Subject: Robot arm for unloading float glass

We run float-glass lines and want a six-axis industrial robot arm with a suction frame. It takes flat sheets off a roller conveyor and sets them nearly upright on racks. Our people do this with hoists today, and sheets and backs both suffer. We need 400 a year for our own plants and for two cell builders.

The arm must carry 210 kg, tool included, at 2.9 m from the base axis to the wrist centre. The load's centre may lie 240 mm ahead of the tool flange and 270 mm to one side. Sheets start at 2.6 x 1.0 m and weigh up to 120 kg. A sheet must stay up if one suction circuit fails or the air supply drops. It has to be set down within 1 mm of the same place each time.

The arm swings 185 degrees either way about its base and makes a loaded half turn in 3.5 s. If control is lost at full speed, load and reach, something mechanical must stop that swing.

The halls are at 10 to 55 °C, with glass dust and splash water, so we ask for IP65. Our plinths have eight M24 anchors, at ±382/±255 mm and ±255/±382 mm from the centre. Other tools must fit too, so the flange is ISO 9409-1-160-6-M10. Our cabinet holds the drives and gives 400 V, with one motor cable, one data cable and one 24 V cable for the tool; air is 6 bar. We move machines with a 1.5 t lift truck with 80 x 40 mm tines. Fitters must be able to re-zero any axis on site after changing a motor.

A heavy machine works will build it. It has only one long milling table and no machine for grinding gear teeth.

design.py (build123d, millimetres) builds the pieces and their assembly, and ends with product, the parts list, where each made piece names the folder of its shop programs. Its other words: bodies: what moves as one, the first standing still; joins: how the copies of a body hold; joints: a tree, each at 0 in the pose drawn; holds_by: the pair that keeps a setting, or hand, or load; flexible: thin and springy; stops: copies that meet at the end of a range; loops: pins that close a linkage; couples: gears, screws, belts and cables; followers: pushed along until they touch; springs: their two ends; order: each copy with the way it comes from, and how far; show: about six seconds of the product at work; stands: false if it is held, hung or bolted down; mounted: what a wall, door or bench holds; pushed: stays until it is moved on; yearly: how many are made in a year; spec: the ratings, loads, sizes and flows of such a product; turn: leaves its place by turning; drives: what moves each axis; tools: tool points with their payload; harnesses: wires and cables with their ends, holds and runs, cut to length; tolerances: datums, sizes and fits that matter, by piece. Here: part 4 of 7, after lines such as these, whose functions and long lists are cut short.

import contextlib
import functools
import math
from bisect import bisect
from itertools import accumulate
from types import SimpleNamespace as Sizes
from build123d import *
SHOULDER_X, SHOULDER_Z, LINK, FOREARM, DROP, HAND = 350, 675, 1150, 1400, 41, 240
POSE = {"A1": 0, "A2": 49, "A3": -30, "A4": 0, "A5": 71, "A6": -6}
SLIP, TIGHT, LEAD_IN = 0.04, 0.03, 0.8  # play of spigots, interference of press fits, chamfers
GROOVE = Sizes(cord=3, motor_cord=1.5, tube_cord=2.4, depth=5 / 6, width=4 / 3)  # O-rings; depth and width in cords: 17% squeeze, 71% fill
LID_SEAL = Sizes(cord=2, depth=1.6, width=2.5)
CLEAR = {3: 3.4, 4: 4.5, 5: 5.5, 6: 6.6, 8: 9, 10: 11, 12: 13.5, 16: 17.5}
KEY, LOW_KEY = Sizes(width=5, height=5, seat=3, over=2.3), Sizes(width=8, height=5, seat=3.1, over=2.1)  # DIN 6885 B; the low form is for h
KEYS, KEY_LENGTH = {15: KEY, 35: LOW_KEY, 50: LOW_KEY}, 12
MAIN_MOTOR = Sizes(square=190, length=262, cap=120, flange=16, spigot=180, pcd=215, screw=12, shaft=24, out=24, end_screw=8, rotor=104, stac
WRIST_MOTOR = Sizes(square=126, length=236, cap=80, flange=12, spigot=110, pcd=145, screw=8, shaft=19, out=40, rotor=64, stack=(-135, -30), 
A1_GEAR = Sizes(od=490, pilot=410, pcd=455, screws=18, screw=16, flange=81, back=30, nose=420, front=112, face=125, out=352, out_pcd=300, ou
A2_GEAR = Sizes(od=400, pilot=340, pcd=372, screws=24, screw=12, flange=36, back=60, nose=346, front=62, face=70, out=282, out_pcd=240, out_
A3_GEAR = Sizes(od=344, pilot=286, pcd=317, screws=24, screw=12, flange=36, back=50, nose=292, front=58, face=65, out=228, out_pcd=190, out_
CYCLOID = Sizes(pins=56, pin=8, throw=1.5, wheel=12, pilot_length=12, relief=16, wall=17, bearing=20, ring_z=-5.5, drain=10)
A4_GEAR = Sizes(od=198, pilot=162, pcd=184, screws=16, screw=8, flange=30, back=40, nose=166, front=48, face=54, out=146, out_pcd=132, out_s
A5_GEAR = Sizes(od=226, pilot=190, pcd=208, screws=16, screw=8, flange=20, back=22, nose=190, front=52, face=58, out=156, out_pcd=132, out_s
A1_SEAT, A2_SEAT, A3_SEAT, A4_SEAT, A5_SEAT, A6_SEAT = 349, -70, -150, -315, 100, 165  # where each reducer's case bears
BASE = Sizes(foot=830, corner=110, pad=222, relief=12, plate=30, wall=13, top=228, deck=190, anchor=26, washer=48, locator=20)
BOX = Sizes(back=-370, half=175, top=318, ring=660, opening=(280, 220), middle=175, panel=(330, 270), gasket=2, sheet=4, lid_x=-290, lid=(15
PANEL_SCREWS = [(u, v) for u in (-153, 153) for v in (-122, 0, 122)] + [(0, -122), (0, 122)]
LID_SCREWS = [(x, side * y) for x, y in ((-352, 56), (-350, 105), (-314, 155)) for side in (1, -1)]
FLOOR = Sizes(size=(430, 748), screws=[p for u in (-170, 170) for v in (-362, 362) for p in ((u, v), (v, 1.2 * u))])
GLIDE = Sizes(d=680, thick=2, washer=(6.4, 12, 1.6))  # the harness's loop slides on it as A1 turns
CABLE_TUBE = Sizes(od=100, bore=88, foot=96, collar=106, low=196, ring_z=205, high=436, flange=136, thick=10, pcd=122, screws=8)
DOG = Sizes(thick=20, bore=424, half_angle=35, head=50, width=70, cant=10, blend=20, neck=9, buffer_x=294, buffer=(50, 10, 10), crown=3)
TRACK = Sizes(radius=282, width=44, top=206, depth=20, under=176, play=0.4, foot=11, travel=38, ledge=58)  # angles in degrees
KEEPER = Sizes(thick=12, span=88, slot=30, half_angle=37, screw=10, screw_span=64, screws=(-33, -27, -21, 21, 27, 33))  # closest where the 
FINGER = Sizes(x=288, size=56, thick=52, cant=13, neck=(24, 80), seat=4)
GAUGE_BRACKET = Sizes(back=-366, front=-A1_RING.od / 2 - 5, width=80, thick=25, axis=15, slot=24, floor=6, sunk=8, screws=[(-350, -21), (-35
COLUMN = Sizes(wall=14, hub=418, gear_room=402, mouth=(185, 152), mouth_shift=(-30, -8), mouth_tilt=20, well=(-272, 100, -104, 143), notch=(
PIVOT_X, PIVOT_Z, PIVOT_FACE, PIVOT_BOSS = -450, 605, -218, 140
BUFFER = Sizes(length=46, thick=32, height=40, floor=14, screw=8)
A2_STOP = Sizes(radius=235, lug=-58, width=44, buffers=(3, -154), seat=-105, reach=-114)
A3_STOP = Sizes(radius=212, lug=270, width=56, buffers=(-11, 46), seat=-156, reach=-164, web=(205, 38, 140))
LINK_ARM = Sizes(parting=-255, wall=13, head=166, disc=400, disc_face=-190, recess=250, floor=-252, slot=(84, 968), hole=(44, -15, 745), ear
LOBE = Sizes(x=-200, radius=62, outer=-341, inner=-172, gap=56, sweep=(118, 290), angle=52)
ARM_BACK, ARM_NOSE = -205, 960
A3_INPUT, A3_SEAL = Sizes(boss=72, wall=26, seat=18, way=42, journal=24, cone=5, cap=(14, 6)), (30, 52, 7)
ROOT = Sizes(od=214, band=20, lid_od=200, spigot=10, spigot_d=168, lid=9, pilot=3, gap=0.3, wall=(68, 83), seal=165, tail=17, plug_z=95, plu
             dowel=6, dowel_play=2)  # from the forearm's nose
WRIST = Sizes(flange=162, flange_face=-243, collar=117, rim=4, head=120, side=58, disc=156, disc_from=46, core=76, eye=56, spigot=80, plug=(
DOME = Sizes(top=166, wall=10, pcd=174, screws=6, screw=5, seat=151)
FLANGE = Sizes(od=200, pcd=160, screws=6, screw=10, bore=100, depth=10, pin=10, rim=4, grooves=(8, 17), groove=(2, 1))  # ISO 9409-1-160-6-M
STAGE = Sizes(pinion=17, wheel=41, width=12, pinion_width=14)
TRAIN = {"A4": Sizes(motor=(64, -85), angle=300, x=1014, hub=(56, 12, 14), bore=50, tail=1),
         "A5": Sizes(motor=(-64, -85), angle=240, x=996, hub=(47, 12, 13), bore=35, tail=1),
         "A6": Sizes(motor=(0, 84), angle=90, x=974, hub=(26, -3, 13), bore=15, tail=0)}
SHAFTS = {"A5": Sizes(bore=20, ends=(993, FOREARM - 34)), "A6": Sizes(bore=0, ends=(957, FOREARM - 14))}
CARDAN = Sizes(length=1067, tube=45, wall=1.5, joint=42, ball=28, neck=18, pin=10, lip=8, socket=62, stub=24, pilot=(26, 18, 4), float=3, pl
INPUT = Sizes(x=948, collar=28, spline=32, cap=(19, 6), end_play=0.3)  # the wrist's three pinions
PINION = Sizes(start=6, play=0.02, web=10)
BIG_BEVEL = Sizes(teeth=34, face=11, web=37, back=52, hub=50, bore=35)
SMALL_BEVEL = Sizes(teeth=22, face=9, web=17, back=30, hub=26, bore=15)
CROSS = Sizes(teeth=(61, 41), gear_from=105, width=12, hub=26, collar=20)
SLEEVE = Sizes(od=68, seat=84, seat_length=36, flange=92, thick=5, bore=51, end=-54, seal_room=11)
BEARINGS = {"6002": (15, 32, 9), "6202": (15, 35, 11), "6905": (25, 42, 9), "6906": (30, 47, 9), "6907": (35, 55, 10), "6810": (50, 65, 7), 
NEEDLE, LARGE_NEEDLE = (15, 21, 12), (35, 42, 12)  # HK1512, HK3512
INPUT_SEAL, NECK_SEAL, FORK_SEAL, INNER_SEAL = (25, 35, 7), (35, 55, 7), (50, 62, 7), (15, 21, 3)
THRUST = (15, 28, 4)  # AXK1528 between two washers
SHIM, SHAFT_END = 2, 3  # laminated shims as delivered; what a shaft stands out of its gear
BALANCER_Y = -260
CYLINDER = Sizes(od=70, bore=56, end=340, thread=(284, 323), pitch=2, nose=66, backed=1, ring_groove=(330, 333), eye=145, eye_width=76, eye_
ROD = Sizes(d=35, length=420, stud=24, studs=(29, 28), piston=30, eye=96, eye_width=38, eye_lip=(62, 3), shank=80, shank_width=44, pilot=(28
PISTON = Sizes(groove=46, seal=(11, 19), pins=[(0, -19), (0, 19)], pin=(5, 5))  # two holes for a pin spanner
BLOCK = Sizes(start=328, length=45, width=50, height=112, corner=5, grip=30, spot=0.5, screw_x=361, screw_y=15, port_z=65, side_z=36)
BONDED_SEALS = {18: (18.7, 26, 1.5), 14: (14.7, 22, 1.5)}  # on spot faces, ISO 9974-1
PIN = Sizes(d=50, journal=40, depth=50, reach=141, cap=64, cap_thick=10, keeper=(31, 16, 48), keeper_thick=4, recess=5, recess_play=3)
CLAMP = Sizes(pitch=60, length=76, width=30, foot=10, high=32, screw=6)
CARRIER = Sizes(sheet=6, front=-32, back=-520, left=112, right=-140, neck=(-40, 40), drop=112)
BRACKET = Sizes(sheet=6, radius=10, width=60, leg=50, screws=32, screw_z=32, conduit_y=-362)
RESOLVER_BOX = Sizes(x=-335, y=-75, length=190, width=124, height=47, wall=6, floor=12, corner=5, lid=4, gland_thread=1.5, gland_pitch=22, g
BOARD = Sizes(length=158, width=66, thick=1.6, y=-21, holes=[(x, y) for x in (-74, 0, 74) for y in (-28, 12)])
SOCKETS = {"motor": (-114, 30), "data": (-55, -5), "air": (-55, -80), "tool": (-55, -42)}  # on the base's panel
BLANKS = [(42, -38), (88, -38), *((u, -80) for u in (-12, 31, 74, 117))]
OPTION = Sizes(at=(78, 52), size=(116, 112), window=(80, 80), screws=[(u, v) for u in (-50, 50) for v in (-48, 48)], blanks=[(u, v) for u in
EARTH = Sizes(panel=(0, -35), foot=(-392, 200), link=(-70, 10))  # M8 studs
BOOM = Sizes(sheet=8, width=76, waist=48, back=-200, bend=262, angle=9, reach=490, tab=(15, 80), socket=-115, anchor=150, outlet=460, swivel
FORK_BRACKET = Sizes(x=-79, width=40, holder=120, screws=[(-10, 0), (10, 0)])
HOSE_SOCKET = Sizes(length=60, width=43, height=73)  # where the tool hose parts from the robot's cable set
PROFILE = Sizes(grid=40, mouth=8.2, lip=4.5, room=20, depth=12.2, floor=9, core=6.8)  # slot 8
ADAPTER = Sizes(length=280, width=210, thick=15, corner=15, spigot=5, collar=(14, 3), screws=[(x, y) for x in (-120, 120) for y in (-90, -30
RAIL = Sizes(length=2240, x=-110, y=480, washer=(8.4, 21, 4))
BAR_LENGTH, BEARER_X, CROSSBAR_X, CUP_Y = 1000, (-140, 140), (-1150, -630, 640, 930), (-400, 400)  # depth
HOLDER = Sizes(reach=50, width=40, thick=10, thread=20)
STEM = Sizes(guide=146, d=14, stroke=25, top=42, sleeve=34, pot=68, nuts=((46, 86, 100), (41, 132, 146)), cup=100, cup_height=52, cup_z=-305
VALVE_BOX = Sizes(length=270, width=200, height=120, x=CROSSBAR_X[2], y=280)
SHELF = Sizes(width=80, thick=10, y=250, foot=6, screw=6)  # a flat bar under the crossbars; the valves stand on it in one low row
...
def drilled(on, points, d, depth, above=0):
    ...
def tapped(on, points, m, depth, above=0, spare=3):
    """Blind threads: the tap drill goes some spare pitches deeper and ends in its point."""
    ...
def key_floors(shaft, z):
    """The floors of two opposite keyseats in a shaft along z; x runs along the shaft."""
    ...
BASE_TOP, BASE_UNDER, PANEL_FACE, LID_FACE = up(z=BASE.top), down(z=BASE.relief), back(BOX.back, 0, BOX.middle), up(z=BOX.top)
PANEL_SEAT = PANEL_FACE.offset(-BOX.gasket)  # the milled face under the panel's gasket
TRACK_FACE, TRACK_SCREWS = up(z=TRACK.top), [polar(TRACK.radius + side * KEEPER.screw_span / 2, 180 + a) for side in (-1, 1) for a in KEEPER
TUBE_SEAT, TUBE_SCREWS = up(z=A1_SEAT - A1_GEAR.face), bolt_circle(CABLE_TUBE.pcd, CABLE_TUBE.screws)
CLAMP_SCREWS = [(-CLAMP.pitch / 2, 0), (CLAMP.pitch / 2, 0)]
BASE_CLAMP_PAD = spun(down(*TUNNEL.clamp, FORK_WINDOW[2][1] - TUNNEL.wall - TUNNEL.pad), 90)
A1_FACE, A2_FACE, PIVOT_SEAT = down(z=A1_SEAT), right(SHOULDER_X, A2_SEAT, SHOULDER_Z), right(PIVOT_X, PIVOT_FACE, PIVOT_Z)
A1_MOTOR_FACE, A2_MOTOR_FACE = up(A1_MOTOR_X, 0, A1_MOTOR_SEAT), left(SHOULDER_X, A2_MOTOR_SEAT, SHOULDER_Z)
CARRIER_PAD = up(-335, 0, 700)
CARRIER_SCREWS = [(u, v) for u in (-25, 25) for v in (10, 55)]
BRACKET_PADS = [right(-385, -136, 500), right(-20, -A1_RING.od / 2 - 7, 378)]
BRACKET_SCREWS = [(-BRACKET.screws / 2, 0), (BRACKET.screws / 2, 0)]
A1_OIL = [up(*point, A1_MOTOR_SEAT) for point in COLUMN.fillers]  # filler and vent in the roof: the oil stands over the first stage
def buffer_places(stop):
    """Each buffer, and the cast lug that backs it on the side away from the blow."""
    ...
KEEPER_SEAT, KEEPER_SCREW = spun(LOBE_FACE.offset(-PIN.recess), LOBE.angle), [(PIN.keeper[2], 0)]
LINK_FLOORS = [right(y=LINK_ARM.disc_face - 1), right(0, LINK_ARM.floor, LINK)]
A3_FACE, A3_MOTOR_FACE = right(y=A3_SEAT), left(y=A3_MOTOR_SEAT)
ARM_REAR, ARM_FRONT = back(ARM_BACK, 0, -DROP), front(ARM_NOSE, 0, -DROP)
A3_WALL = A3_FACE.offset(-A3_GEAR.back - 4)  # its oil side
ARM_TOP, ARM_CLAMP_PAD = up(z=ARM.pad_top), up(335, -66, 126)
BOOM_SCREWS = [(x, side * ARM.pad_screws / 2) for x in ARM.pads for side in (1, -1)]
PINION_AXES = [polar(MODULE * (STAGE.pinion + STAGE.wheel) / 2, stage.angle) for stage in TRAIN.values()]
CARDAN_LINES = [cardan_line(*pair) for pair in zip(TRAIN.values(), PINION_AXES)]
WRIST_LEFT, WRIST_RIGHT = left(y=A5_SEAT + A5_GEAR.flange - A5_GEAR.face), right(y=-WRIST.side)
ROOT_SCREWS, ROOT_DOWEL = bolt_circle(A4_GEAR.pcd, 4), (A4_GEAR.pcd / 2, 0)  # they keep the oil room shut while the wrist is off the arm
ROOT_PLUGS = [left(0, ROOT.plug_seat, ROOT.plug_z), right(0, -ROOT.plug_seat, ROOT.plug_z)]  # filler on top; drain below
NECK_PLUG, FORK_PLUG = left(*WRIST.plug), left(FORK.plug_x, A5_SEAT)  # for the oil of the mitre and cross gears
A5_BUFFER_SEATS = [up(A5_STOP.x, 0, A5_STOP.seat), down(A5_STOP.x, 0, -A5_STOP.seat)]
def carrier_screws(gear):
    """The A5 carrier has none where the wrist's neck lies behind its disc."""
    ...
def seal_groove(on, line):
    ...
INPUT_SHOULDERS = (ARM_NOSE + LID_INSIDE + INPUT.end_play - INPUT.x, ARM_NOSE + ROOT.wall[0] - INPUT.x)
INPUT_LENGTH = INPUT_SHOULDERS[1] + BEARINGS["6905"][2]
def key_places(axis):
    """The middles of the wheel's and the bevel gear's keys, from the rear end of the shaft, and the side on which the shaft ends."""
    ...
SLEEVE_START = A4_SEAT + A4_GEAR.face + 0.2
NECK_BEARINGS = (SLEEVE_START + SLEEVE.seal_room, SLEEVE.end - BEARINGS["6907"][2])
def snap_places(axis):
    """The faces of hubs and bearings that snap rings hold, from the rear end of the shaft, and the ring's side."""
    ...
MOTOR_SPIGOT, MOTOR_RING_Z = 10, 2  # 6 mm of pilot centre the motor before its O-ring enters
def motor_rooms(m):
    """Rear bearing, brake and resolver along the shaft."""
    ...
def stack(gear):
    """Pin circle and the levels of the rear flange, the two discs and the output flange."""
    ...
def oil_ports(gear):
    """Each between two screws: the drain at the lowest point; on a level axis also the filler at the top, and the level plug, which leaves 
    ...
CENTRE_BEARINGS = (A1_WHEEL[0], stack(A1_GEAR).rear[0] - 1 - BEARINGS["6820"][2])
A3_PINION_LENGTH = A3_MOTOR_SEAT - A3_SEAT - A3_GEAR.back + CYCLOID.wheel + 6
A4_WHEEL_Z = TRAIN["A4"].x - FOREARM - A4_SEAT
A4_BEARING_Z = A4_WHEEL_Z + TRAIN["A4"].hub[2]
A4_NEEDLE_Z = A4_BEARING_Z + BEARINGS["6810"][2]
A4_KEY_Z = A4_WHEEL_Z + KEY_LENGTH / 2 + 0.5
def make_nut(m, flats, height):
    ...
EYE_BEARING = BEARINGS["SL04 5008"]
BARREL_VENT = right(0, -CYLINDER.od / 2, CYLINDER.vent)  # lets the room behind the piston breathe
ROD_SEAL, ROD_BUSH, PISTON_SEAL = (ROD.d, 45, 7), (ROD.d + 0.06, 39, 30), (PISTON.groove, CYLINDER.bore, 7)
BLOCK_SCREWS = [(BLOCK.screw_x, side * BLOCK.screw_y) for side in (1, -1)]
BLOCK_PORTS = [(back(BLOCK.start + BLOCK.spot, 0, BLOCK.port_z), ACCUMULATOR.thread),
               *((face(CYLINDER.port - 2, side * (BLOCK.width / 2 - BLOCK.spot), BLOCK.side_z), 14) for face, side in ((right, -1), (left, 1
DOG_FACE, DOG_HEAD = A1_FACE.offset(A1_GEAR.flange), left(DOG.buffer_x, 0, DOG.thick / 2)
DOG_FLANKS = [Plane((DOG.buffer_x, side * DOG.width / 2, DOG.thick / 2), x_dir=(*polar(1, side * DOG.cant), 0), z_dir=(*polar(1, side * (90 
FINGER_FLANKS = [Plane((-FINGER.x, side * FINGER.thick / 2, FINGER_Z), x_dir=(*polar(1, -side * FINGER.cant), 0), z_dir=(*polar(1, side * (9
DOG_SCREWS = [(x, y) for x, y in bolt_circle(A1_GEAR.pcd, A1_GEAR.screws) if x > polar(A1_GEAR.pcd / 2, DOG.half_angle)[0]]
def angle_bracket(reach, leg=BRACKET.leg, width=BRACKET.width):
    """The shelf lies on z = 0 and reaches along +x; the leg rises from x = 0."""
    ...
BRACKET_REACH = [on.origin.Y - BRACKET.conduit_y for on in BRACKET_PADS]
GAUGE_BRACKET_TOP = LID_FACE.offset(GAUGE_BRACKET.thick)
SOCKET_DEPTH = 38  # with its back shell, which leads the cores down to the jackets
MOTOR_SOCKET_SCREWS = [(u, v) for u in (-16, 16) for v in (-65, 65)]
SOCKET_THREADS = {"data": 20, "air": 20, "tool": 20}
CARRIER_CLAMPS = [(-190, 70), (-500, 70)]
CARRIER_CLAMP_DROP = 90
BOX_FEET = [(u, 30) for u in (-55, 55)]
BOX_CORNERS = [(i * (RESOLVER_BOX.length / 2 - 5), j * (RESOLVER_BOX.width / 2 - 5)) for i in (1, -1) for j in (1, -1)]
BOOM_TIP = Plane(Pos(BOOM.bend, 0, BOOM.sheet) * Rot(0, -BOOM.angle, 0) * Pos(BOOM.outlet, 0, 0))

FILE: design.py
def make_fork_hose_bracket():
    """Stands out from the oval cover, inside the hose's turn."""
    b, t = FORK_BRACKET, BRACKET.sheet
    with BuildPart() as bracket:
        add(angle_bracket(b.holder + 42, width=b.width))
        drilled(front(t, 0, BRACKET.screw_z), b.screws, CLEAR[CLAMP.screw], t)
        drilled(up(b.holder, 0, t), CLAMP_SCREWS, CLAMP.screw, t)
    return bracket.part


HOSE_SOCKET_ENDS = [face(0, side * HOSE_SOCKET.length / 2, HOSE_SOCKET.height / 2) for face, side in ((left, 1), (right, -1))]  # the cable set's gland, the hose's plug


def make_hose_socket():
    s = HOSE_SOCKET
    with BuildPart() as socket:
        Box(CLAMP.length, CLAMP.width, CLAMP.foot, align=(Align.CENTER, Align.CENTER, Align.MIN))
        with BuildSketch(Plane.XZ):
            RectangleRounded(s.width, s.height, 4, align=(Align.CENTER, Align.MIN))
        extrude(amount=s.length / 2, both=True)
        drilled(up(z=CLAMP.foot), CLAMP_SCREWS, CLEAR[CLAMP.screw], CLAMP.foot)
    return socket.part


def clamp_ring(high=CLAMP.high, tilt=0):
    return Plane((0, 0, high), x_dir=(1, 0, 0), z_dir=(0, *polar(1, tilt)))


def make_conduit_clamp(bore, *stance):
    """A hinged holder; the conduit runs along y, and rises by the tilt."""
    middle, half = clamp_ring(*stance), CLAMP.width / 2
    with BuildPart() as clamp:
        with BuildSketch(Plane.XZ):
            Rectangle(CLAMP.length, CLAMP.foot, align=(Align.CENTER, Align.MIN))
            Rectangle(32, middle.origin.Z, align=(Align.CENTER, Align.MIN))
        extrude(amount=half, both=True)
        add(rod(min(bore + 12, 56), -half, half, middle))
        cut(rod(bore, -4 * half, 4 * half, middle))
        drilled(up(z=CLAMP.foot), CLAMP_SCREWS, CLEAR[CLAMP.screw], CLAMP.foot)
        drilled(up(z=CLAMP.foot), CLAMP_SCREWS, 11, 0, above=middle.origin.Z + bore)
    return clamp.part


def make_motor_socket():
    with BuildPart() as socket:
        for size, z0, z1 in (((44, 140), 0, 4), ((43, 118), 4, 28), ((34, 110), -SOCKET_DEPTH, 0)):
            with BuildSketch(up(z=z0)):
                RectangleRounded(*size, 4)
            extrude(amount=z1 - z0)
        with BuildSketch(up(z=28)):
            RectangleRounded(35, 110, 3)
        extrude(amount=-14, mode=Mode.SUBTRACT)
        with BuildSketch(up(z=12)):  # the stirrup that locks the hood
            with Locations((0, 20)):
                RectangleRounded(48, 130, 2)
            Rectangle(42, 156, mode=Mode.SUBTRACT)
        extrude(amount=12)
        drilled(up(z=4), MOTOR_SOCKET_SCREWS, CLEAR[4], 4)
    return socket.part


def make_bulkhead(nose, bore):
    """A socket or air coupling with an M20 x 1.5 neck."""
    return turned([(0, -16), (20, -16), (20, 0), (28, 0), (28, 5), (nose, 5), (nose, 24), (bore, 24), (bore, 10), (0, 10)])


def make_blanking_plug():
    return boss([(20, -10), (20, 0), (32, 0), (32, 2), (28, 4)])


def make_earth_stud():
    """With its toothed collar and the nut over the lugs."""
    with BuildPart() as stud:
        add(boss([(8, -12), (8, 0), (18, 0), (18, 3), (8, 3), (8, 16)]))
        add(Pos(Z=7) * make_nut(7, 13, 6.5))
    return stud.part


GLANDS = [(RESOLVER_BOX.gland_pitch * (3 - k), 0) for k in range(7)]
GLAND_WALL = left(0, RESOLVER_BOX.width / 2, RESOLVER_BOX.gland_z)
BOX_POCKET = (RESOLVER_BOX.length - 2 * RESOLVER_BOX.wall, RESOLVER_BOX.width - 2 * RESOLVER_BOX.wall, 14)


def box_seal_line():
    length, width, corner = BOX_POCKET
    with BuildSketch() as sketch:
        RectangleRounded(length + 5, width + 5, corner + 2.5)
    return sketch.sketch.wire()


def make_resolver_box():
    b = RESOLVER_BOX
    with BuildPart() as box:
        with BuildSketch():
            RectangleRounded(b.length, b.width, b.corner)
        extrude(amount=b.height)
        with BuildSketch(up(z=b.floor)):
            RectangleRounded(*BOX_POCKET)
        extrude(amount=b.height, mode=Mode.SUBTRACT)
        seal_groove(up(z=b.height), box_seal_line())
        tapped(up(z=b.height), BOX_CORNERS, 4, 10)
        tapped(up(0, BOARD.y, b.floor), BOARD.holes, 3, 6)  # no hole passes the floor
        tapped(down(), [(u, -v) for u, v in BOX_FEET], 5, 7.5, spare=1.5)
        drilled(GLAND_WALL, GLANDS, 12, b.wall)
    return box.part


def make_resolver_box_lid():
    with BuildPart() as lid:
        with BuildSketch():
            RectangleRounded(RESOLVER_BOX.length, RESOLVER_BOX.width, RESOLVER_BOX.corner)
        extrude(amount=RESOLVER_BOX.lid)
        drilled(up(z=RESOLVER_BOX.lid), BOX_CORNERS, CLEAR[4], RESOLVER_BOX.lid)
    return lid.part


def make_resolver_board():
    with BuildPart() as board:
        with BuildSketch():
            Rectangle(BOARD.length, BOARD.width)
        extrude(amount=BOARD.thick)
        drilled(up(z=BOARD.thick), BOARD.holes, 3.2, BOARD.thick)
    return board.part


def make_board_post():
    with BuildPart() as post:
        with BuildSketch():
            RegularPolygon(2.75, 6, major_radius=False)
        extrude(amount=RESOLVER_BOX.post)
        add(rod(3, -4.5, 0))
        drilled(up(z=RESOLVER_BOX.post), [(0, 0)], 3, 6)
    return post.part


def make_cable_gland():
    return turned([(5.6, -7), (12, -7), (12, 0), (16, 0), (16, 5), (14, 5), (14, 8), (16, 8), (16, 15), (11, 19), (5.6, 19)])


# ================================================================ suction frame
def profile_section(cells):
    """Outline and voids of a slotted profile, one cell wide along u and that many along v."""
    p, h = PROFILE, PROFILE.grid / 2
    slot = [(h, p.mouth / 2), (h - p.lip, p.mouth / 2), (h - p.lip, p.room / 2), (h - p.lip - 2.5, p.room / 2), (h - p.depth, p.floor / 2)]
    slot = [(a, -b) for a, b in slot] + slot[::-1]
    middles = [p.grid * (k - (cells - 1) / 2) for k in range(cells)]
    outline = []
    for quarter, these in enumerate((middles, middles[-1:], middles[::-1], middles[:1])):
        turn = 1j ** quarter
        points = [complex(*q) * turn + 1j * v for v in these for q in slot] + [complex(*q) * turn + 1j * these[-1] for q in ((h, h - 3), (h - 0.9, h - 0.9), (h - 3, h))]
        outline += [(round(q.real, 3), round(q.imag, 3)) for q in points]
    voids = [[polar(p.core / 2, a, (0, v)) for a in range(0, 360, 30)] for v in middles]
    if cells == 2:
        voids.append([(15.5, -6), (15.5, 6), (11, 6), (5, 12), (-5, 12), (-11, 6), (-15.5, 6), (-15.5, -6), (-11, -6), (-5, -12), (5, -12), (11, -6)])
    return outline, voids


def profile(cells, length, holes=()):
    outline, voids = profile_section(cells)
    with BuildPart() as bar:
        with BuildSketch():
            Polygon(*outline, align=None)
            for void in voids:
                Polygon(*void, align=None, mode=Mode.SUBTRACT)
        extrude(amount=length / 2, both=True)
        if holes:
            drilled(front(PROFILE.grid / 2), holes, 8.2, PROFILE.grid)
    return bar.part


CROSSBAR_HOLES = [(0, side * RAIL.y) for side in (1, -1)]
BEARER_HOLES = [(u * PROFILE.grid / 2, v) for u in (-1, 1) for _, v in CROSSBAR_HOLES]


def make_rail():
    return profile(2, RAIL.length)


def make_bearer():
    return profile(2, BAR_LENGTH, BEARER_HOLES)


def make_crossbar():
    return profile(1, BAR_LENGTH, CROSSBAR_HOLES)


ADAPTER_PIN = [(0, -FLANGE.pcd / 2)]


def make_tool_adapter():
    """Its upper face, on z = 0, fits ISO 9409-1-160-6-M10."""
    with BuildPart() as adapter:
        with BuildSketch():
            RectangleRounded(ADAPTER.length, ADAPTER.width, ADAPTER.corner)
        extrude(amount=-ADAPTER.thick)
        add(boss([(FLANGE.bore - SLIP, 0), (FLANGE.bore - SLIP, ADAPTER.spigot - LEAD_IN), (FLANGE.bore - SLIP - 2 * LEAD_IN, ADAPTER.spigot)]))
        drilled(up(), bolt_circle(FLANGE.pcd, FLANGE.screws, 0), CLEAR[FLANGE.screw], ADAPTER.thick)
        drilled(up(), ADAPTER_PIN, FLANGE.pin, ADAPTER.thick)
        drilled(up(), ADAPTER_PIN, *ADAPTER.collar)
        drilled(up(), ADAPTER.screws, CLEAR[8], ADAPTER.thick)
    return adapter.part


def make_tool_dowel():
    """Relieved toward the spigot, so that it only sets the angle. Its collar is caught between adapter and flange."""
    with BuildPart() as pin:
        add(boss([(9, 0), (FLANGE.pin + TIGHT, 1), (FLANGE.pin + TIGHT, 11), (13, 11), (13, 13.7), (FLANGE.pin - 0.02, 13.7), (FLANGE.pin - 0.02, 23), (9, 24)]))
        with BuildSketch(up(z=14)), Locations((0, 5), (0, -5)):
            Rectangle(FLANGE.pin, 6.5)
        extrude(amount=10, mode=Mode.SUBTRACT)
    return pin.part


def make_cup_holder():
    with BuildPart() as holder:
        with BuildSketch(), Locations((HOLDER.reach / 2, 0)):
            Rectangle(HOLDER.reach + HOLDER.width, HOLDER.width)
        extrude(amount=HOLDER.thick)
        drilled(up(z=HOLDER.thick), [(0, 0)], CLEAR[8], HOLDER.thick)
        drilled(up(z=HOLDER.thick), [(HOLDER.reach, 0)], HOLDER.thread, HOLDER.thick)
    return holder.part


def make_slot_nut(m=8):
    """Slot 8; the profile's face is z = 0, the slot runs along x."""
    with BuildPart() as nut:
        half = [(4.35, -6.4), (6.75, -4), (6.75, 0), (3.9, 0), (3.9, 1.2)]
        add(prism(front(z=-PROFILE.lip), half + [(-u, v) for u, v in half[::-1]], -11, 11))
        Hole(m / 2)
    return nut.part


BAR_TOP = -ADAPTER.thick
BAR_UNDER = BAR_TOP - PROFILE.grid
STEM_END = BAR_UNDER - HOLDER.thick - STEM.cup_z - STEM.cup_height  # below the holder
CUP_ROWS = {"Crossbar-1": CROSSBAR_X[0], "Crossbar-2": CROSSBAR_X[1], "Bearer-1": BEARER_X[0] + PROFILE.grid / 2, "Bearer-2": BEARER_X[1] + PROFILE.grid / 2, "Crossbar-4": CROSSBAR_X[3]}
SHELF_BARS = {bar: x for bar, x in CUP_ROWS.items() if x < VALVE_BOX.x} | {"Crossbar-3": VALVE_BOX.x}
SHELF_HOLES = [(x, 0) for x in SHELF_BARS.values()]
SHELF_THREADS = [(x + u, v) for unit, places in ((EJECTOR, EJECTOR.x), (RESERVOIR, RESERVOIR.x), (AIR_FILTER, [AIR_FILTER.x])) for x in places for u, v in unit.screws]


def make_valve_shelf():
    """Its upper face is z = 0."""
    with BuildPart() as shelf:
        with BuildSketch(), Locations(((CROSSBAR_X[0] + VALVE_BOX.x) / 2, 0)):
            Rectangle(VALVE_BOX.x - CROSSBAR_X[0] + PROFILE.grid, SHELF.width)
        extrude(amount=-SHELF.thick)
        drilled(up(), SHELF_HOLES, CLEAR[8], SHELF.thick)
        drilled(up(), SHELF_THREADS, SHELF.screw, SHELF.thick)
    return shelf.part


def hexagon(flats, z0, z1, on=Plane.XY):
    return prism(on, bolt_circle(flats / math.cos(math.radians(30)), 6), z0, z1)

def make_stem_guide():
    """A sleeve, and at its lower end the pot of the spring between two nuts."""
    s, ((_, _, z0), (_, z1, _)) = STEM, STEM.nuts
    with BuildPart() as guide:
        add(boss([(HOLDER.thread, -20), (HOLDER.thread, 0), (s.sleeve, 0), (s.sleeve, z0), (s.pot - 12, z0), (s.pot, z0 + 6), (s.pot, z1 - 8), (s.pot - 18, z1)]))
        add([hexagon(*nut) for nut in s.nuts])
        cut(rod(s.d + 0.08, -20, s.guide))
    return guide.part


def make_stem_plunger():
    z, top, thread = STEM.guide + STEM.stroke, -STEM.top, FITTING.thread
    with BuildPart() as plunger:
        add(boss([(19, top), (19, -20), (STEM.d, -20), (STEM.d, z), (26, z), (26, z + 5)]))
        add(hexagon(32, z + 5, STEM_END))
        cut(boss([(thread, top), (thread, top + FITTING.screwed + 2), (FITTING.bore, top + FITTING.screwed + 2), (FITTING.bore, STEM_END - 14), (thread, STEM_END - 14), (thread, STEM_END)]))
    return plunger.part


def make_suction_cup():
    """A bellows of one and a half folds on its threaded plate."""
    r, h, bore, stud = STEM.cup / 2, STEM.cup_height, FITTING.bore / 2, FITTING.thread / 2
    with BuildPart() as cup:
        with BuildSketch(Plane.XZ):
            with BuildLine():
                Polyline((r - 11, 13), (bore, 10), (bore, -11), (stud, -11), (stud, 0), (r - 22, 0), (r - 8, 7))
                ThreePointArc((r - 8, 7), (r - 3, 15), (r - 8, 23))
                ThreePointArc((r - 8, 23), (r - 12, 29), (r - 9, 35))
                RadiusArc((r - 9, 35), (r, h), -30)
                Polyline((r, h), (r - 3, h), (r - 12, 38))
                ThreePointArc((r - 12, 38), (r - 16, 29), (r - 11, 19))
                ThreePointArc((r - 11, 19), (r - 8, 16), (r - 11, 13))
            make_face()
        revolve(axis=Axis.Z)
    return cup.part


def make_straight_fitting():
    """A sleeve in its mouth backs the soft hose."""
    f = FITTING
    with BuildPart() as fitting:
        add(boss([(f.thread, -f.screwed), (f.thread, 0), (17, 0), (17, f.length - 4), (13, f.length - 4), (13, f.length - 2), (18, f.length - 2), (18, f.length)]))
        add(hexagon(f.flats, 0, 9))
        cut(rod(f.bore, -f.screwed, 4), rod(f.sleeve[0], 0, f.length), ring(f.sleeve[1], f.hose, f.length - f.grip, f.length))
    return fitting.part


FITTING_MOUTHS = {"Straight fitting": up(z=FITTING.length), "Elbow fitting": front(FITTING.length + 3, 0, FITTING.elbow)}


def make_elbow_fitting():
    """Its body swivels on the screwed nipple."""
    f, mouth = FITTING, FITTING_MOUTHS["Elbow fitting"]
    with BuildPart() as fitting:
        add(boss([(f.thread, -f.screwed), (f.thread, 0), (18, 0), (18, f.elbow + 8), (14, f.elbow + 11)]))
        add(hexagon(f.flats, 0, 6))
        add(boss([(15, -mouth.origin.X), (15, -4), (13, -4), (13, -2), (17, -2), (17, 0)], mouth))
        cut(rod(f.bore, -f.screwed, f.elbow + 4), rod(f.sleeve[0], -mouth.origin.X, 0, mouth), ring(f.sleeve[1], f.hose, -f.grip, 0, mouth))
    return fitting.part


def make_dial_gauge():
    g = DIAL
    with BuildPart() as gauge:
        add(boss([(g.thread, -FITTING.screwed), (g.thread, 6), (g.d - 4, 6), (g.d, 8), (g.d, g.length), (g.d - 4, g.length), (g.d - 4, g.length - 2)]))
        add(hexagon(14, 0, 6))
    return gauge.part


def screwed_ports(ports, d=FITTING.thread):
    cut(*(rod(d, -FITTING.screwed - 2, 0, on) for on in ports))


def unit_foot(length, width, screws):
    with BuildPart() as foot:
        with BuildSketch():
            RectangleRounded(length, width, 5)
        extrude(amount=SHELF.foot)
        drilled(up(z=SHELF.foot), screws, CLEAR[SHELF.screw], SHELF.foot)
    return foot.part


EJECTOR_AIR = [up(side * 33, 0, EJECTOR.height) for side in (1, -1)]  # in, out
EJECTOR_BUS = [right(side * 26, -EJECTOR.width / 2, 56) for side in (1, -1)]  # in, out
EJECTOR_VACUUM = [face(side * EJECTOR.length / 2, 0, 48) for face, side in ((back, -1), (front, 1))]  # far cup, near cup
EJECTOR_DIAL, EJECTOR_EXHAUST = (left(side * 27, EJECTOR.width / 2, 40) for side in (1, -1))
CUP_FILTER_OUTLET = left(CUP_FILTER.neck + CUP_FILTER.head / 2, CUP_FILTER.head / 2)
RESERVOIR_AIR = [up(x, 0, RESERVOIR.z + RESERVOIR.d / 2 + 3) for x in (40, -20)]  # in, out
AIR_FILTER_AIR = [up(side * 14, -side * 11, AIR_FILTER.height) for side in (1, -1)]  # in, out
AIR_FILTER_DIAL = left(-6, AIR_FILTER.width / 2, 36)


def make_ejector():
    """The coils of its two valves on top, silencer and gauge in front, a vacuum port at each end; air and bus pass through to the next."""
    e, (*coil, coil_height) = EJECTOR, EJECTOR.coil
    with BuildPart() as ejector:
        add(unit_foot(e.length, SHELF.width, e.screws))
        with BuildSketch(up(z=SHELF.foot)):
            RectangleRounded(e.length, e.width, 4)
        extrude(amount=e.height - SHELF.foot)
        with BuildSketch(up(z=e.height)), GridLocations(coil[0] + 3, 0, 2, 1):
            RectangleRounded(*coil, 2)
        extrude(amount=coil_height)
        add([rod(PORT.d, -1, PORT.length, on) for on in EJECTOR_BUS])
        add(boss([(16, 0), (16, 5), (24, 7), (24, 34), (18, 38)], EJECTOR_EXHAUST))
        cut(ring(PORT.insert, PORT.bore, PORT.length - PORT.depth, PORT.length, EJECTOR_BUS[1]))
        screwed_ports(EJECTOR_AIR + EJECTOR_VACUUM)
        screwed_ports([EJECTOR_DIAL], DIAL.thread)
    return ejector.part


def make_cup_filter():
    """Keeps glass dust out of the ejector, into which its swivel nipple is screwed along -x."""
    f, x = CUP_FILTER, CUP_FILTER_OUTLET.origin.X
    with BuildPart() as unit:
        with BuildSketch(), Locations((x, 0)):
            RectangleRounded(f.head, f.head, 6)
        extrude(amount=f.height / 2, both=True)
        add(boss([(f.head - 2, -f.height / 2), (f.head - 4, 6 - f.bowl), (f.head - 14, -f.bowl)], up(x)))
        add([rod(FITTING.thread, -FITTING.screwed, 0, front()), hexagon(FITTING.flats, 0, f.neck, front())])
        screwed_ports([CUP_FILTER_OUTLET])
    return unit.part


def make_air_reservoir():
    r = RESERVOIR
    with BuildPart() as tank:
        add(rod(r.d, -r.length / 2, r.length / 2, front(z=r.z)))
        fillet(tank.edges().filter_by(GeomType.CIRCLE), 20)
        add(unit_foot(r.length + 34, PROFILE.grid, r.screws))
        with BuildSketch(up(z=SHELF.foot)), GridLocations(r.length - 60, 0, 2, 1):
            Rectangle(10, PROFILE.grid)
        extrude(amount=r.z - SHELF.foot)
        add([rod(24, -14, 0, on) for on in RESERVOIR_AIR])
        screwed_ports(RESERVOIR_AIR)
    return tank.part


def make_air_filter():
    f = AIR_FILTER
    with BuildPart() as unit:
        add(unit_foot(f.length, SHELF.width, f.screws))
        with BuildSketch(up(z=SHELF.foot)):
            RectangleRounded(f.length, f.width, 6)
        extrude(amount=f.height - SHELF.foot)
        screwed_ports(AIR_FILTER_AIR)
        screwed_ports([AIR_FILTER_DIAL], DIAL.thread)
    return unit.part


VALVE_PORTS = [[shifted(face(side * (VALVE_BOX.length / 2 - 2)), p) for p in ports] for face, side, ports in ((back, -1, [(50, 89), (70, PORT.z)]), (front, 1, [(-30, PORT.z), (-70, PORT.z)]))]
VALVE_INLET = right(-100, -VALVE_BOX.width / 2 - 10, 55)
VALVE_BOX_SCREWS = [(0, s * (VALVE_BOX.width / 2 + 12)) for s in (1, -1)]


def port_plug(outline):
    """Hollow, to go over the port's insert."""
    return turned([(0, 1), (PORT.insert + 0.5, 1), (PORT.insert + 0.5, outline[0][1]), *outline, (0, outline[-1][1])])


def make_air_plug():
    """Shuts the air outlet of the last ejector of a chain."""
    d, z = FITTING.hose + TIGHT, -FITTING.grip
    return turned([(0, 1), (FITTING.bore, 1), (FITTING.bore, z), (d - 1, z), (d, z + 1), (d, 4), (14, 4), (14, 11), (12, 12), (0, 12)])


def make_bus_terminator():
    return port_plug([(PORT.bore, 2 - PORT.depth), (PORT.bore, 0), (15, 0), (15, 12), (13, 13), (13, 32), (10, 35)])


def make_valve_box():
    """Its lid is flush and rounded, so that the tool hose slips over it."""
    v = VALVE_BOX
    with BuildPart() as box:
        with BuildSketch():
            RectangleRounded(v.length, v.width + 48, 6)
        extrude(amount=6)
        for less, z0, z1 in ((0, 6, v.height - 22), (3, v.height - 22, v.height - 20), (0, v.height - 20, v.height)):
            with BuildSketch(up(z=z0)):
                RectangleRounded(v.length - less, v.width - less, 20)
            extrude(amount=z1 - z0)
        fillet(box.edges().group_by(Axis.Z)[-1], 14)
        with BuildSketch(VALVE_INLET):
            RectangleRounded(43, 73, 4)
        extrude(amount=-13)
        add([rod(PORT.d, -1, PORT.length, on) for pair in VALVE_PORTS for on in pair])
        add(ring(50, 70, -3, 4, left(0, v.width / 2, 55)))
        drilled(up(z=6), VALVE_BOX_SCREWS, CLEAR[8], 6)
    return box.part


FRAME = {"base": Rot(0, 0, 180)}
FRAME["column"] = FRAME["base"] * Rot(0, 0, POSE["A1"])
FRAME["link arm"] = FRAME["column"] * Pos(SHOULDER_X, 0, SHOULDER_Z) * Rot(0, POSE["A2"], 0)
FRAME["forearm"] = FRAME["link arm"] * Pos(0, 0, LINK) * Rot(0, POSE["A3"], 0)
FRAME["wrist"] = FRAME["forearm"] * Pos(FOREARM, 0, -DROP) * Rot(POSE["A4"], 0, 0)
FRAME["fork"] = FRAME["wrist"] * Rot(0, POSE["A5"], 0)
FRAME["flange"] = FRAME["fork"] * Rot(POSE["A6"], 0, 0)
FRAME["tool"] = FRAME["flange"] * Pos(HAND, 0, 0) * Rot(0, -90, 0)
EYE_X, EYE_Z = polar(LOBE.x, -POSE["A2"], (SHOULDER_X - PIVOT_X, SHOULDER_Z - PIVOT_Z))
EYE_DISTANCE = math.hypot(EYE_X, EYE_Z)
FRAME["cylinder"] = FRAME["column"] * Pos(PIVOT_X, BALANCER_Y, PIVOT_Z) * Rot(0, -math.degrees(math.atan2(EYE_Z, EYE_X)), 0)
FRAME["rod"] = FRAME["cylinder"] * Pos(EYE_DISTANCE, 0, 0)
PLACES, BODIES = {}, {"base": []}


def place(name, frame, *spots, on=None):
    """Copies of a piece at these planes of a frame; they move with that frame's body, or with the one named."""
    for spot in spots:
        PLACES.setdefault(name, []).append(FRAME[frame] * spot.location)
        BODIES.setdefault(on or {"tool": "flange"}.get(frame, frame), []).append(f"{name}-{len(PLACES[name])}")


def each(on, points, z=0):
    return [shifted(on.offset(z), p) for p in points]


def place_bearing(name, frame, spot, inner, outer):
    place(f"{name} inner ring", frame, spot, on=inner)
    place(f"{name} outer ring", frame, spot, on=outer)


def place_keys(frame, axis, shaft, z, on):
    place("Key" if KEYS[shaft] is KEY else "Low key", frame, *(Plane(axis.location * floor.location) for floor in key_floors(shaft, z)), on=on)


def place_motor(axis, frame, spot, phase=0):
    size, m = ("Main", MAIN_MOTOR) if axis in MAIN else ("Wrist", WRIST_MOTOR)
    for part in ("housing", "stator", "brake", "resolver"):
        place(f"{size} motor {part}", frame, spot)
    place(f"{size} motor bearing", frame, spot.offset(-16), spot.offset(motor_rooms(m)[0][0]))
    place(f"{size} motor rotor", frame, spun(spot, phase), on=f"{axis} rotor")
    place(f"{size} motor screw", frame, *each(flipped(spot), bolt_circle(m.pcd, 4), m.flange))
    place(f"{size} motor O-ring", frame, spot.offset(MOTOR_RING_Z))
    if axis in MAIN:
        place(f"{axis} pinion", frame, spot, on=f"{axis} rotor")
        place("Main pinion screw", frame, spot.offset(m.out + PINION.web), on=f"{axis} rotor")


def place_snap_ring(frame, axis, shaft, z, side, on):
    place(f"Snap ring {shaft}", frame, axis.offset(z) if side > 0 else flipped(axis.offset(z)), on=on)


def place_carrier_ring(axis, frame, face, gear):
    place(f"{axis} carrier O-ring", frame, face.offset(gear.face - GROOVE.depth * GROOVE.cord / 2))


def place_clamp(name, frame, spot):
    place(name, frame, spot)
    place(f"{name} screw", frame, *each(spot, CLAMP_SCREWS, CLAMP.foot))


# the main axes: reducer, the frame and face of its case, the frame and the same face for its carrier
MAIN = {"A1": (A1_GEAR, "column", A1_FACE, "base", A1_FACE), "A2": (A2_GEAR, "column", A2_FACE, "link arm", right(y=A2_SEAT)), "A3": (A3_GEAR, "forearm", A3_FACE, "link arm", right(0, A3_SEAT, LINK))}
CARRIER_HEADS = {"A1": A1_SEAT - BASE.deck - 2, "A2": A2_SEAT - LINK_ARM.disc_face - 2, "A3": A3_SEAT - LINK_ARM.floor - 2}
place("A1 bearing ring", "column", A1_FACE)
for axis, (gear, case, case_face, carrier, face) in MAIN.items():
    levels, crank_angle = stack(gear), CYCLOID.pins * POSE[axis]
    place(f"{axis} reducer case", case, case_face)
    place(f"{axis} main bearing", case, case_face.offset(levels.rear[0]), case_face.offset(levels.output - 0.05))
    place(f"{axis} output seal", case, case_face.offset(gear.front - 10))
    place(f"{axis} case screw", case, *each(case_face, [p for p in bolt_circle(gear.pcd, gear.screws) if p not in DOG_SCREWS], gear.flange))
    place(f"{axis} case O-ring", case, case_face.offset(CYCLOID.ring_z))
    for name, port in zip(("Drain plug", "Filler plug", "Filler plug"), oil_ports(gear)):
        place(name, case, Plane(case_face.location * port.location))
    place(f"{axis} reducer carrier", carrier, face)
    place_carrier_ring(axis, carrier, face, gear)
    place(f"{axis} carrier screw", carrier, *each(face, carrier_screws(gear), CARRIER_HEADS[axis]))
    for k, point in enumerate(bolt_circle(2 * gear.crank, 3, 0)):
        place(f"{axis} reducer crank", carrier, shifted(face, point, crank_angle), on=f"{axis} crank {k + 1}")
    place(f"{axis} cycloidal disc", carrier, shifted(face.offset(levels.discs[0]), polar(CYCLOID.throw, crank_angle + 90)), on=f"{axis} disc 1")
    place(f"{axis} cycloidal disc", carrier, flipped(shifted(face.offset(levels.discs[1] + levels.disc), polar(CYCLOID.throw, crank_angle - 90))), on=f"{axis} disc 2")

# base
PANEL_OUT = PANEL_FACE.offset(BOX.sheet)
OPTION_SEAT = shifted(PANEL_OUT, OPTION.at)
place("Base", "base", up())
place("Cable tube", "base", up())
place("Cable tube screw", "base", *each(TUBE_SEAT, TUBE_SCREWS, CABLE_TUBE.thick))
place("Cable tube O-ring", "base", up(z=CABLE_TUBE.ring_z))
place("Connector panel", "base", PANEL_FACE)
place("Panel gasket", "base", PANEL_SEAT)
place("Earth stud", "base", flipped(shifted(PANEL_FACE, EARTH.panel)), up(*EARTH.foot, BASE.plate))
place("Earth nut", "base", shifted(PANEL_OUT, EARTH.panel))
place("Base lid", "base", LID_FACE, flipped(LID_FACE.offset(BOX.sheet)))
place("Base floor", "base", BASE_UNDER)
for name, z in (("Glide sheet", 0), ("Glide washer", GLIDE.thick), ("Glide screw", GLIDE.thick + GLIDE.washer[2])):
    place(name, "base", up(z=BASE.relief + z))
place("Floor screw", "base", *each(BASE_UNDER, FLOOR.screws, BOX.sheet))
place("Panel screw", "base", *each(PANEL_OUT, PANEL_SCREWS))
place("Base lid screw", "base", *each(LID_FACE, LID_SCREWS, BOX.sheet))
place("Motor socket", "base", shifted(PANEL_OUT, SOCKETS["motor"]))
place("Motor socket screw", "base", *each(shifted(PANEL_OUT, SOCKETS["motor"]), MOTOR_SOCKET_SCREWS, 4))
for name, key in (("Data socket", "data"), ("Air coupling", "air"), ("Tool socket", "tool")):
    place(name, "base", shifted(PANEL_OUT, SOCKETS[key]))
place("Option plate", "base", OPTION_SEAT)
place("Option plate screw", "base", *each(OPTION_SEAT, OPTION.screws, BOX.sheet))
place("Blanking plug", "base", *each(PANEL_OUT, BLANKS), *each(OPTION_SEAT, OPTION.blanks, BOX.sheet))
place("Lock nut", "base", *map(flipped, each(PANEL_FACE, [SOCKETS[k] for k in SOCKET_THREADS] + BLANKS)), *map(flipped, each(OPTION_SEAT, OPTION.blanks)))
place("Gauge bracket", "base", up())
place("Gauge bracket screw", "base", *each(GAUGE_BRACKET_TOP, GAUGE_BRACKET.screws, -GAUGE_BRACKET.sunk))
place("Gauge dowel", "base", *each(LID_FACE, GAUGE_BRACKET.dowels, -GAUGE_BRACKET.dowel[1] / 2))
place("Drag stop", "base", TRACK_FACE.offset(-TRACK.depth), on="drag stop")
place("Crush tube", "base", *(Plane(TRACK_FACE.offset(-TRACK.depth).location * on.offset(-FINGER.seat).location) for on in FINGER_FLANKS), on="drag stop")
place("Track keeper", "base", TRACK_FACE)
place("Inner track keeper", "base", TRACK_FACE)
place("Track screw", "base", *each(TRACK_FACE, TRACK_SCREWS, KEEPER.thick))
place_clamp("Harness clamp", "base", BASE_CLAMP_PAD)

# column
BOX_FLOOR = up(RESOLVER_BOX.x, RESOLVER_BOX.y, CARRIER_PAD.origin.Z + CARRIER.sheet)
BOARD_PLANE = shifted(BOX_FLOOR.offset(RESOLVER_BOX.floor + RESOLVER_BOX.post), (0, BOARD.y))
place("Column", "column", up())
place("A1 centre gear", "column", A1_FACE, on="A1 centre gear")
for z in CENTRE_BEARINGS:
    place_bearing("Centre bearing", "column", A1_FACE.offset(z), "base", "A1 centre gear")
place("Cable tube seal", "column", up(z=COLUMN.gear_room + 4))
place_motor("A1", "column", spun(flipped(A1_MOTOR_FACE), -90))
place_motor("A2", "column", spun(flipped(A2_MOTOR_FACE), 180))
place("Oil plug", "column", *A1_OIL)
place("Stop dog", "column", DOG_FACE)
place("Dog screw", "column", *each(DOG_FACE, DOG_SCREWS, DOG.thick))
place("Dog buffer", "column", *(Plane(DOG_FACE.location * on.location) for on in DOG_FLANKS))
place("Harness carrier", "column", up(z=CARRIER_PAD.origin.Z))
place("Harness carrier screw", "column", *each(CARRIER_PAD, CARRIER_SCREWS, CARRIER.sheet))
place_clamp("Harness clamp", "column", front(CARRIER.front, 0, CARRIER_PAD.origin.Z - CARRIER_CLAMP_DROP))
place_clamp("Carrier clamp", "column", shifted(up(z=BOX_FLOOR.origin.Z), CARRIER_CLAMPS[0], 90))
place_clamp("Conduit clamp", "column", shifted(up(z=BOX_FLOOR.origin.Z), CARRIER_CLAMPS[1], 90))
for name, pad, reach in zip(("Rear conduit bracket", "Side conduit bracket"), BRACKET_PADS, BRACKET_REACH):
    shelf = spun(up(*pad.origin).offset(-BRACKET.screw_z), -90)
    place(name, "column", shelf)
    place("Bracket screw", "column", *each(pad, BRACKET_SCREWS, BRACKET.sheet))
    place_clamp("Conduit clamp", "column", shifted(shelf.offset(BRACKET.sheet), (reach, 0)))
place("Resolver box", "column", BOX_FLOOR)
place("Resolver box screw", "column", *map(flipped, each(BOX_FLOOR, BOX_FEET, -CARRIER.sheet)))
place("Board post", "column", *each(BOARD_PLANE, BOARD.holes, -RESOLVER_BOX.post))
place("Resolver board", "column", BOARD_PLANE)
place("Board screw", "column", *each(BOARD_PLANE, BOARD.holes, BOARD.thick))
place("Cable gland", "column", *each(Plane(BOX_FLOOR.location * GLAND_WALL.location), GLANDS))
place("Resolver lid seal", "column", BOX_FLOOR.offset(RESOLVER_BOX.height))
place("Resolver box lid", "column", BOX_FLOOR.offset(RESOLVER_BOX.height))
place("Resolver lid screw", "column", *each(BOX_FLOOR, BOX_CORNERS, RESOLVER_BOX.height + RESOLVER_BOX.lid))
for frame, stop, seat in (("column", A2_STOP, right(SHOULDER_X, A2_STOP.seat, SHOULDER_Z)), ("forearm", A3_STOP, right(y=A3_STOP.seat))):
    for point, angle, _ in buffer_places(stop):
        place("Stop buffer", frame, shifted(seat, point, angle))
        place("Buffer screw", frame, shifted(seat.offset(BUFFER.floor), point))

# link arm and counterbalance
PIVOT_PLANE = right(PIVOT_X, BALANCER_Y, PIVOT_Z)
place("Link arm", "link arm", up())
place("Oil plug", "link arm", *(on.offset(-2) for on in LINK_FLOORS))
place_clamp("Shoulder clamp", "link arm", shifted(LINK_FLOORS[0], (0, LINK_ARM.clamp_z)))
place_clamp("Elbow clamp", "link arm", shifted(LINK_FLOORS[1], (0, LINK_ARM.clamp_z)))
place("Pivot pin", "column", PIVOT_PLANE)
place("Pivot cap", "column", PIVOT_PLANE)
place("Pivot screw", "column", PIVOT_PLANE.offset(EYE_BEARING[2] / 2 + PIN.cap_thick))
place("Eye pin", "link arm", right(LOBE.x, BALANCER_Y))
place("Eye spacer", "link arm", left(LOBE.x, BALANCER_Y + EYE_BEARING[2] / 2))
place("Pin keeper", "link arm", KEEPER_SEAT)
place("Keeper screw", "link arm", *each(KEEPER_SEAT, KEEPER_SCREW, PIN.keeper_thick))
place("Earth stud", "link arm", shifted(LINK_FLOORS[0], EARTH.link))
place_bearing("Eye bearing", "cylinder", right(y=EYE_BEARING[2] / 2), "column", "cylinder")
place_bearing("Eye bearing", "rod", right(y=EYE_BEARING[2] / 2), "link arm", "rod")
place("Cylinder eye", "cylinder", right())
place("Cylinder barrel", "cylinder", front())
place("Breather", "cylinder", Plane(front().location * BARREL_VENT.location))
place("Barrel O-ring", "cylinder", front(sum(CYLINDER.ring_groove) / 2))
place("Head nut", "cylinder", back(CYLINDER.head_from))
place("Cylinder head", "cylinder", up())
place("Rod seal", "cylinder", back(CYLINDER.gland[1]))
place("Rod bush", "cylinder", front(CYLINDER.head_end - ROD_BUSH[2]))
place("Rod bellows", "cylinder", front(CYLINDER.head_end), on="rod")
for flat, fitting in ((up(z=CYLINDER.flat), "Pressure gauge"), (down(z=-CYLINDER.flat), "Filling valve")):
    place("Accumulator block", "cylinder", flat)
    place("Port O-ring", "cylinder", shifted(flat.offset(0.8), (CYLINDER.port, 0)))
    place("Block screw", "cylinder", *each(flat, BLOCK_SCREWS, BLOCK.grip))
    for name, (on, m) in zip(("Accumulator", fitting, "Bursting disc"), BLOCK_PORTS):
        port = Plane(flat.location * on.location)
        place(f"Bonded seal {m}", "cylinder", port)
        place(name, "cylinder", port.offset(BONDED_SEALS[m][2]))
place("Rod eye", "rod", right())
place("Piston rod", "rod", front(-ROD.shank - ROD.length))
place("Piston", "rod", front(-ROD.shank - ROD.length - ROD.piston))
place("Piston seal", "rod", front(PISTON.seal[0] - ROD.shank - ROD.length - ROD.piston))
place("Piston O-ring", "rod", front(ROD.ring_z - ROD.shank - ROD.length))

# forearm
BOOM_TOP = ARM_TOP.offset(BOOM.sheet)
place("Forearm", "forearm", up())
place_motor("A3", "forearm", flipped(A3_MOTOR_FACE))
place("A3 input seal", "forearm", flipped(A3_WALL.offset(-1)))
place_bearing("A3 pinion bearing", "forearm", A3_WALL.offset(-A3_INPUT.seat), "A3 rotor", "forearm")
place("A3 pinion cap", "forearm", A3_MOTOR_FACE.offset(-A3_PINION_LENGTH), on="A3 rotor")
place_clamp("Forearm clamp", "forearm", ARM_CLAMP_PAD)
place("Hose boom", "forearm", ARM_TOP)
place("Boom screw", "forearm", *each(BOOM_TOP, BOOM_SCREWS))
place_clamp("Hose socket", "forearm", shifted(BOOM_TOP, (BOOM.socket, 0), 90))
place_clamp("Hose outlet", "forearm", spun(Plane(ARM_TOP.location * BOOM_TIP.location), BOOM.swivel - 90))
place_clamp("Branch clamp", "forearm", shifted(BOOM_TOP, BOOM.tab, -90))
place_clamp("Hose clamp", "forearm", shifted(BOOM_TOP, (BOOM.anchor, 0), -90))
WHEEL_BODIES = {"A4": "A4 input", "A5": "A5 shaft", "A6": "A6 shaft"}
for (axis, stage), centre, line in zip(TRAIN.items(), PINION_AXES, CARDAN_LINES):
    housing, phase, pinion = -90 * (axis == "A5"), stage.angle * (1 + STAGE.wheel / STAGE.pinion) + 180 + 180 / STAGE.pinion, f"{axis} pinion"
    spot, seat = shifted(front(INPUT.x, 0, -DROP), centre, phase), shifted(front(ARM_BACK, 0, -DROP), stage.motor)
    place_motor(axis, "forearm", spun(seat, housing), phase - housing)
    place("Cardan socket", "forearm", spun(seat.offset(CARDAN.socket), phase), on=f"{axis} rotor")
    place("Cardan tube", "forearm", Plane(line.position, x_dir=spot.y_dir.cross(line.direction), z_dir=line.direction), on=f"{axis} cardan")
    place("Cardan stub", "forearm", Plane(line.position + line.direction * CARDAN.length, x_dir=spot.x_dir, z_dir=-spot.z_dir), on=pinion)
    place(pinion, "forearm", spot, on=pinion)
    place("Pinion cap", "forearm", spot.offset(INPUT_LENGTH - INPUT.cap[1]), on=pinion)
    place_bearing("Pinion bearing", "forearm", flipped(spot.offset(INPUT_SHOULDERS[0])), pinion, "forearm")
    place_bearing("Pinion bearing", "forearm", spot.offset(INPUT_SHOULDERS[1]), pinion, "forearm")
    place("Pinion seal", "forearm", flipped(shifted(ARM_FRONT.offset(1 + INPUT_SEAL[2] - ROOT.spigot), centre)))
    place(f"{axis} wheel", "forearm", front(stage.x, 0, -DROP), on=WHEEL_BODIES[axis])
for axis in SHAFTS:
    shaft, spot = f"{axis} shaft", front(SHAFTS[axis].ends[0], 0, -DROP)
    place(shaft, "forearm", spot, on=shaft)
    for z, _ in key_places(axis):
        place_keys("forearm", spot, TRAIN[axis].bore, z, shaft)
    for z, side in snap_places(axis):
        place_snap_ring("forearm", spot, TRAIN[axis].bore, z, side, shaft)
A5_TAIL, A5_HEAD = back(SHAFTS["A5"].ends[0], 0, -DROP), front(SHAFTS["A5"].ends[1], 0, -DROP)
place_bearing("Tail bearing", "forearm", front(SHAFTS["A6"].ends[0] + SHAFT_END, 0, -DROP), "A6 shaft", "forearm")
place("Needle bearing", "forearm", A5_HEAD.offset(-NEEDLE[2]), on="A5 shaft")
place("Inner shaft seal", "forearm", A5_TAIL.offset(-INNER_SEAL[2] - 1), on="A5 shaft")
place("Thrust bearing", "forearm", flipped(A5_TAIL.offset(THRUST[2])), flipped(A5_HEAD.offset(THRUST[2])), on="A6 shaft")
place("Small shim", "forearm", A5_TAIL.offset(THRUST[2]), on="A6 shaft")

# wrist
A4_FACE, A5_FACE = front(FOREARM + A4_SEAT, 0, -DROP), right(y=A5_SEAT + A5_GEAR.flange)
place("Wrist root", "forearm", ARM_FRONT)
place("Root lid", "forearm", ARM_FRONT)
place("Root lid O-ring", "forearm", ARM_FRONT.offset(ROOT.lid - LID_SEAL.depth / 2))
place("Root lid screw", "forearm", *map(flipped, each(ARM_FRONT, ROOT_SCREWS, 5.5)))
place("Root dowel", "forearm", shifted(ARM_FRONT.offset(ROOT.lid - 6), ROOT_DOWEL))
place("Root screw", "forearm", *each(A4_FACE, ROOT_SCREWS, A4_GEAR.flange))
place("Oil plug", "forearm", *(Plane(ARM_FRONT.location * on.location) for on in ROOT_PLUGS))
place("A4 reducer case", "forearm", A4_FACE)
place("A4 case screw", "forearm", *each(A4_FACE, bolt_circle(A4_GEAR.pcd, A4_GEAR.screws), A4_GEAR.flange))
place("A4 reducer input", "forearm", A4_FACE, on="A4 input")
place_bearing("Wheel bearing", "forearm", A4_FACE.offset(A4_BEARING_Z), "A4 input", "forearm")
place("Large needle bearing", "forearm", A4_FACE.offset(A4_NEEDLE_Z), on="A4 input")
place_snap_ring("forearm", A4_FACE, TRAIN["A4"].bore, A4_WHEEL_Z, -1, "A4 input")
place_keys("forearm", A4_FACE, TRAIN["A4"].bore, A4_KEY_Z, "A4 input")
place("A4 case O-ring", "forearm", A4_FACE.offset(CYCLOID.ring_z))
place("A4 reducer carrier", "wrist", front(A4_SEAT))
place_carrier_ring("A4", "wrist", front(A4_SEAT), A4_GEAR)
place("A4 carrier screw", "wrist", *each(front(WRIST.flange_face), carrier_screws(A4_GEAR)))
place("Wrist body", "wrist", up())
place("Neck sleeve", "wrist", front())

place("Neck seal", "wrist", front(SLEEVE_START + 1))
place("Fork seal", "wrist", WRIST_RIGHT.offset(-BEARINGS["6810"][2] - FORK_SEAL[2] - 1))
place("Oil plug", "wrist", NECK_PLUG)
place("A5 buffer", "wrist", *A5_BUFFER_SEATS)
for x in NECK_BEARINGS:
    place_bearing("Neck bearing", "wrist", front(x), "A5 shaft", "wrist")
place_bearing("Fork bearing", "wrist", left(y=-WRIST.side), "fork", "wrist")
place("Large bevel gear", "wrist", spun(back(), 180), on="A5 shaft")
place("Large bevel gear", "wrist", spun(left(), 180 / BIG_BEVEL.teeth), on="A5 input")
place("A5 reducer input", "wrist", spun(A5_FACE, -180 / BIG_BEVEL.teeth), on="A5 input")
place("Large shim", "wrist", front(SLEEVE.end), on="A5 shaft")
place_snap_ring("wrist", left(), BIG_BEVEL.bore, BIG_BEVEL.web, -1, "A5 input")
place("A5 reducer carrier", "wrist", A5_FACE)
place_carrier_ring("A5", "wrist", A5_FACE, A5_GEAR)
place("A5 carrier screw", "wrist", *each(flipped(A5_FACE), carrier_screws(A5_GEAR), A5_GEAR.back - 14))
place("Small bevel gear", "wrist", spun(back(), 180), on="A6 shaft")
place("Swing fork", "fork", up())
place("Oil plug", "fork", FORK_PLUG)
place("A5 reducer case", "fork", A5_FACE)
place("A5 case screw", "fork", *each(flipped(A5_FACE), bolt_circle(A5_GEAR.pcd, A5_GEAR.screws)))
place("Wrist dome", "fork", left())
place("Dome screw", "fork", *each(left(y=DOME.seat), bolt_circle(DOME.pcd, DOME.screws)))
HALF_TOOTH = 180 / SMALL_BEVEL.teeth
CROSS_PHASES = [HALF_TOOTH + POSE["A5"], 180 + 180 / CROSS.teeth[1] - (HALF_TOOTH + POSE["A5"]) * CROSS.teeth[0] / CROSS.teeth[1]]
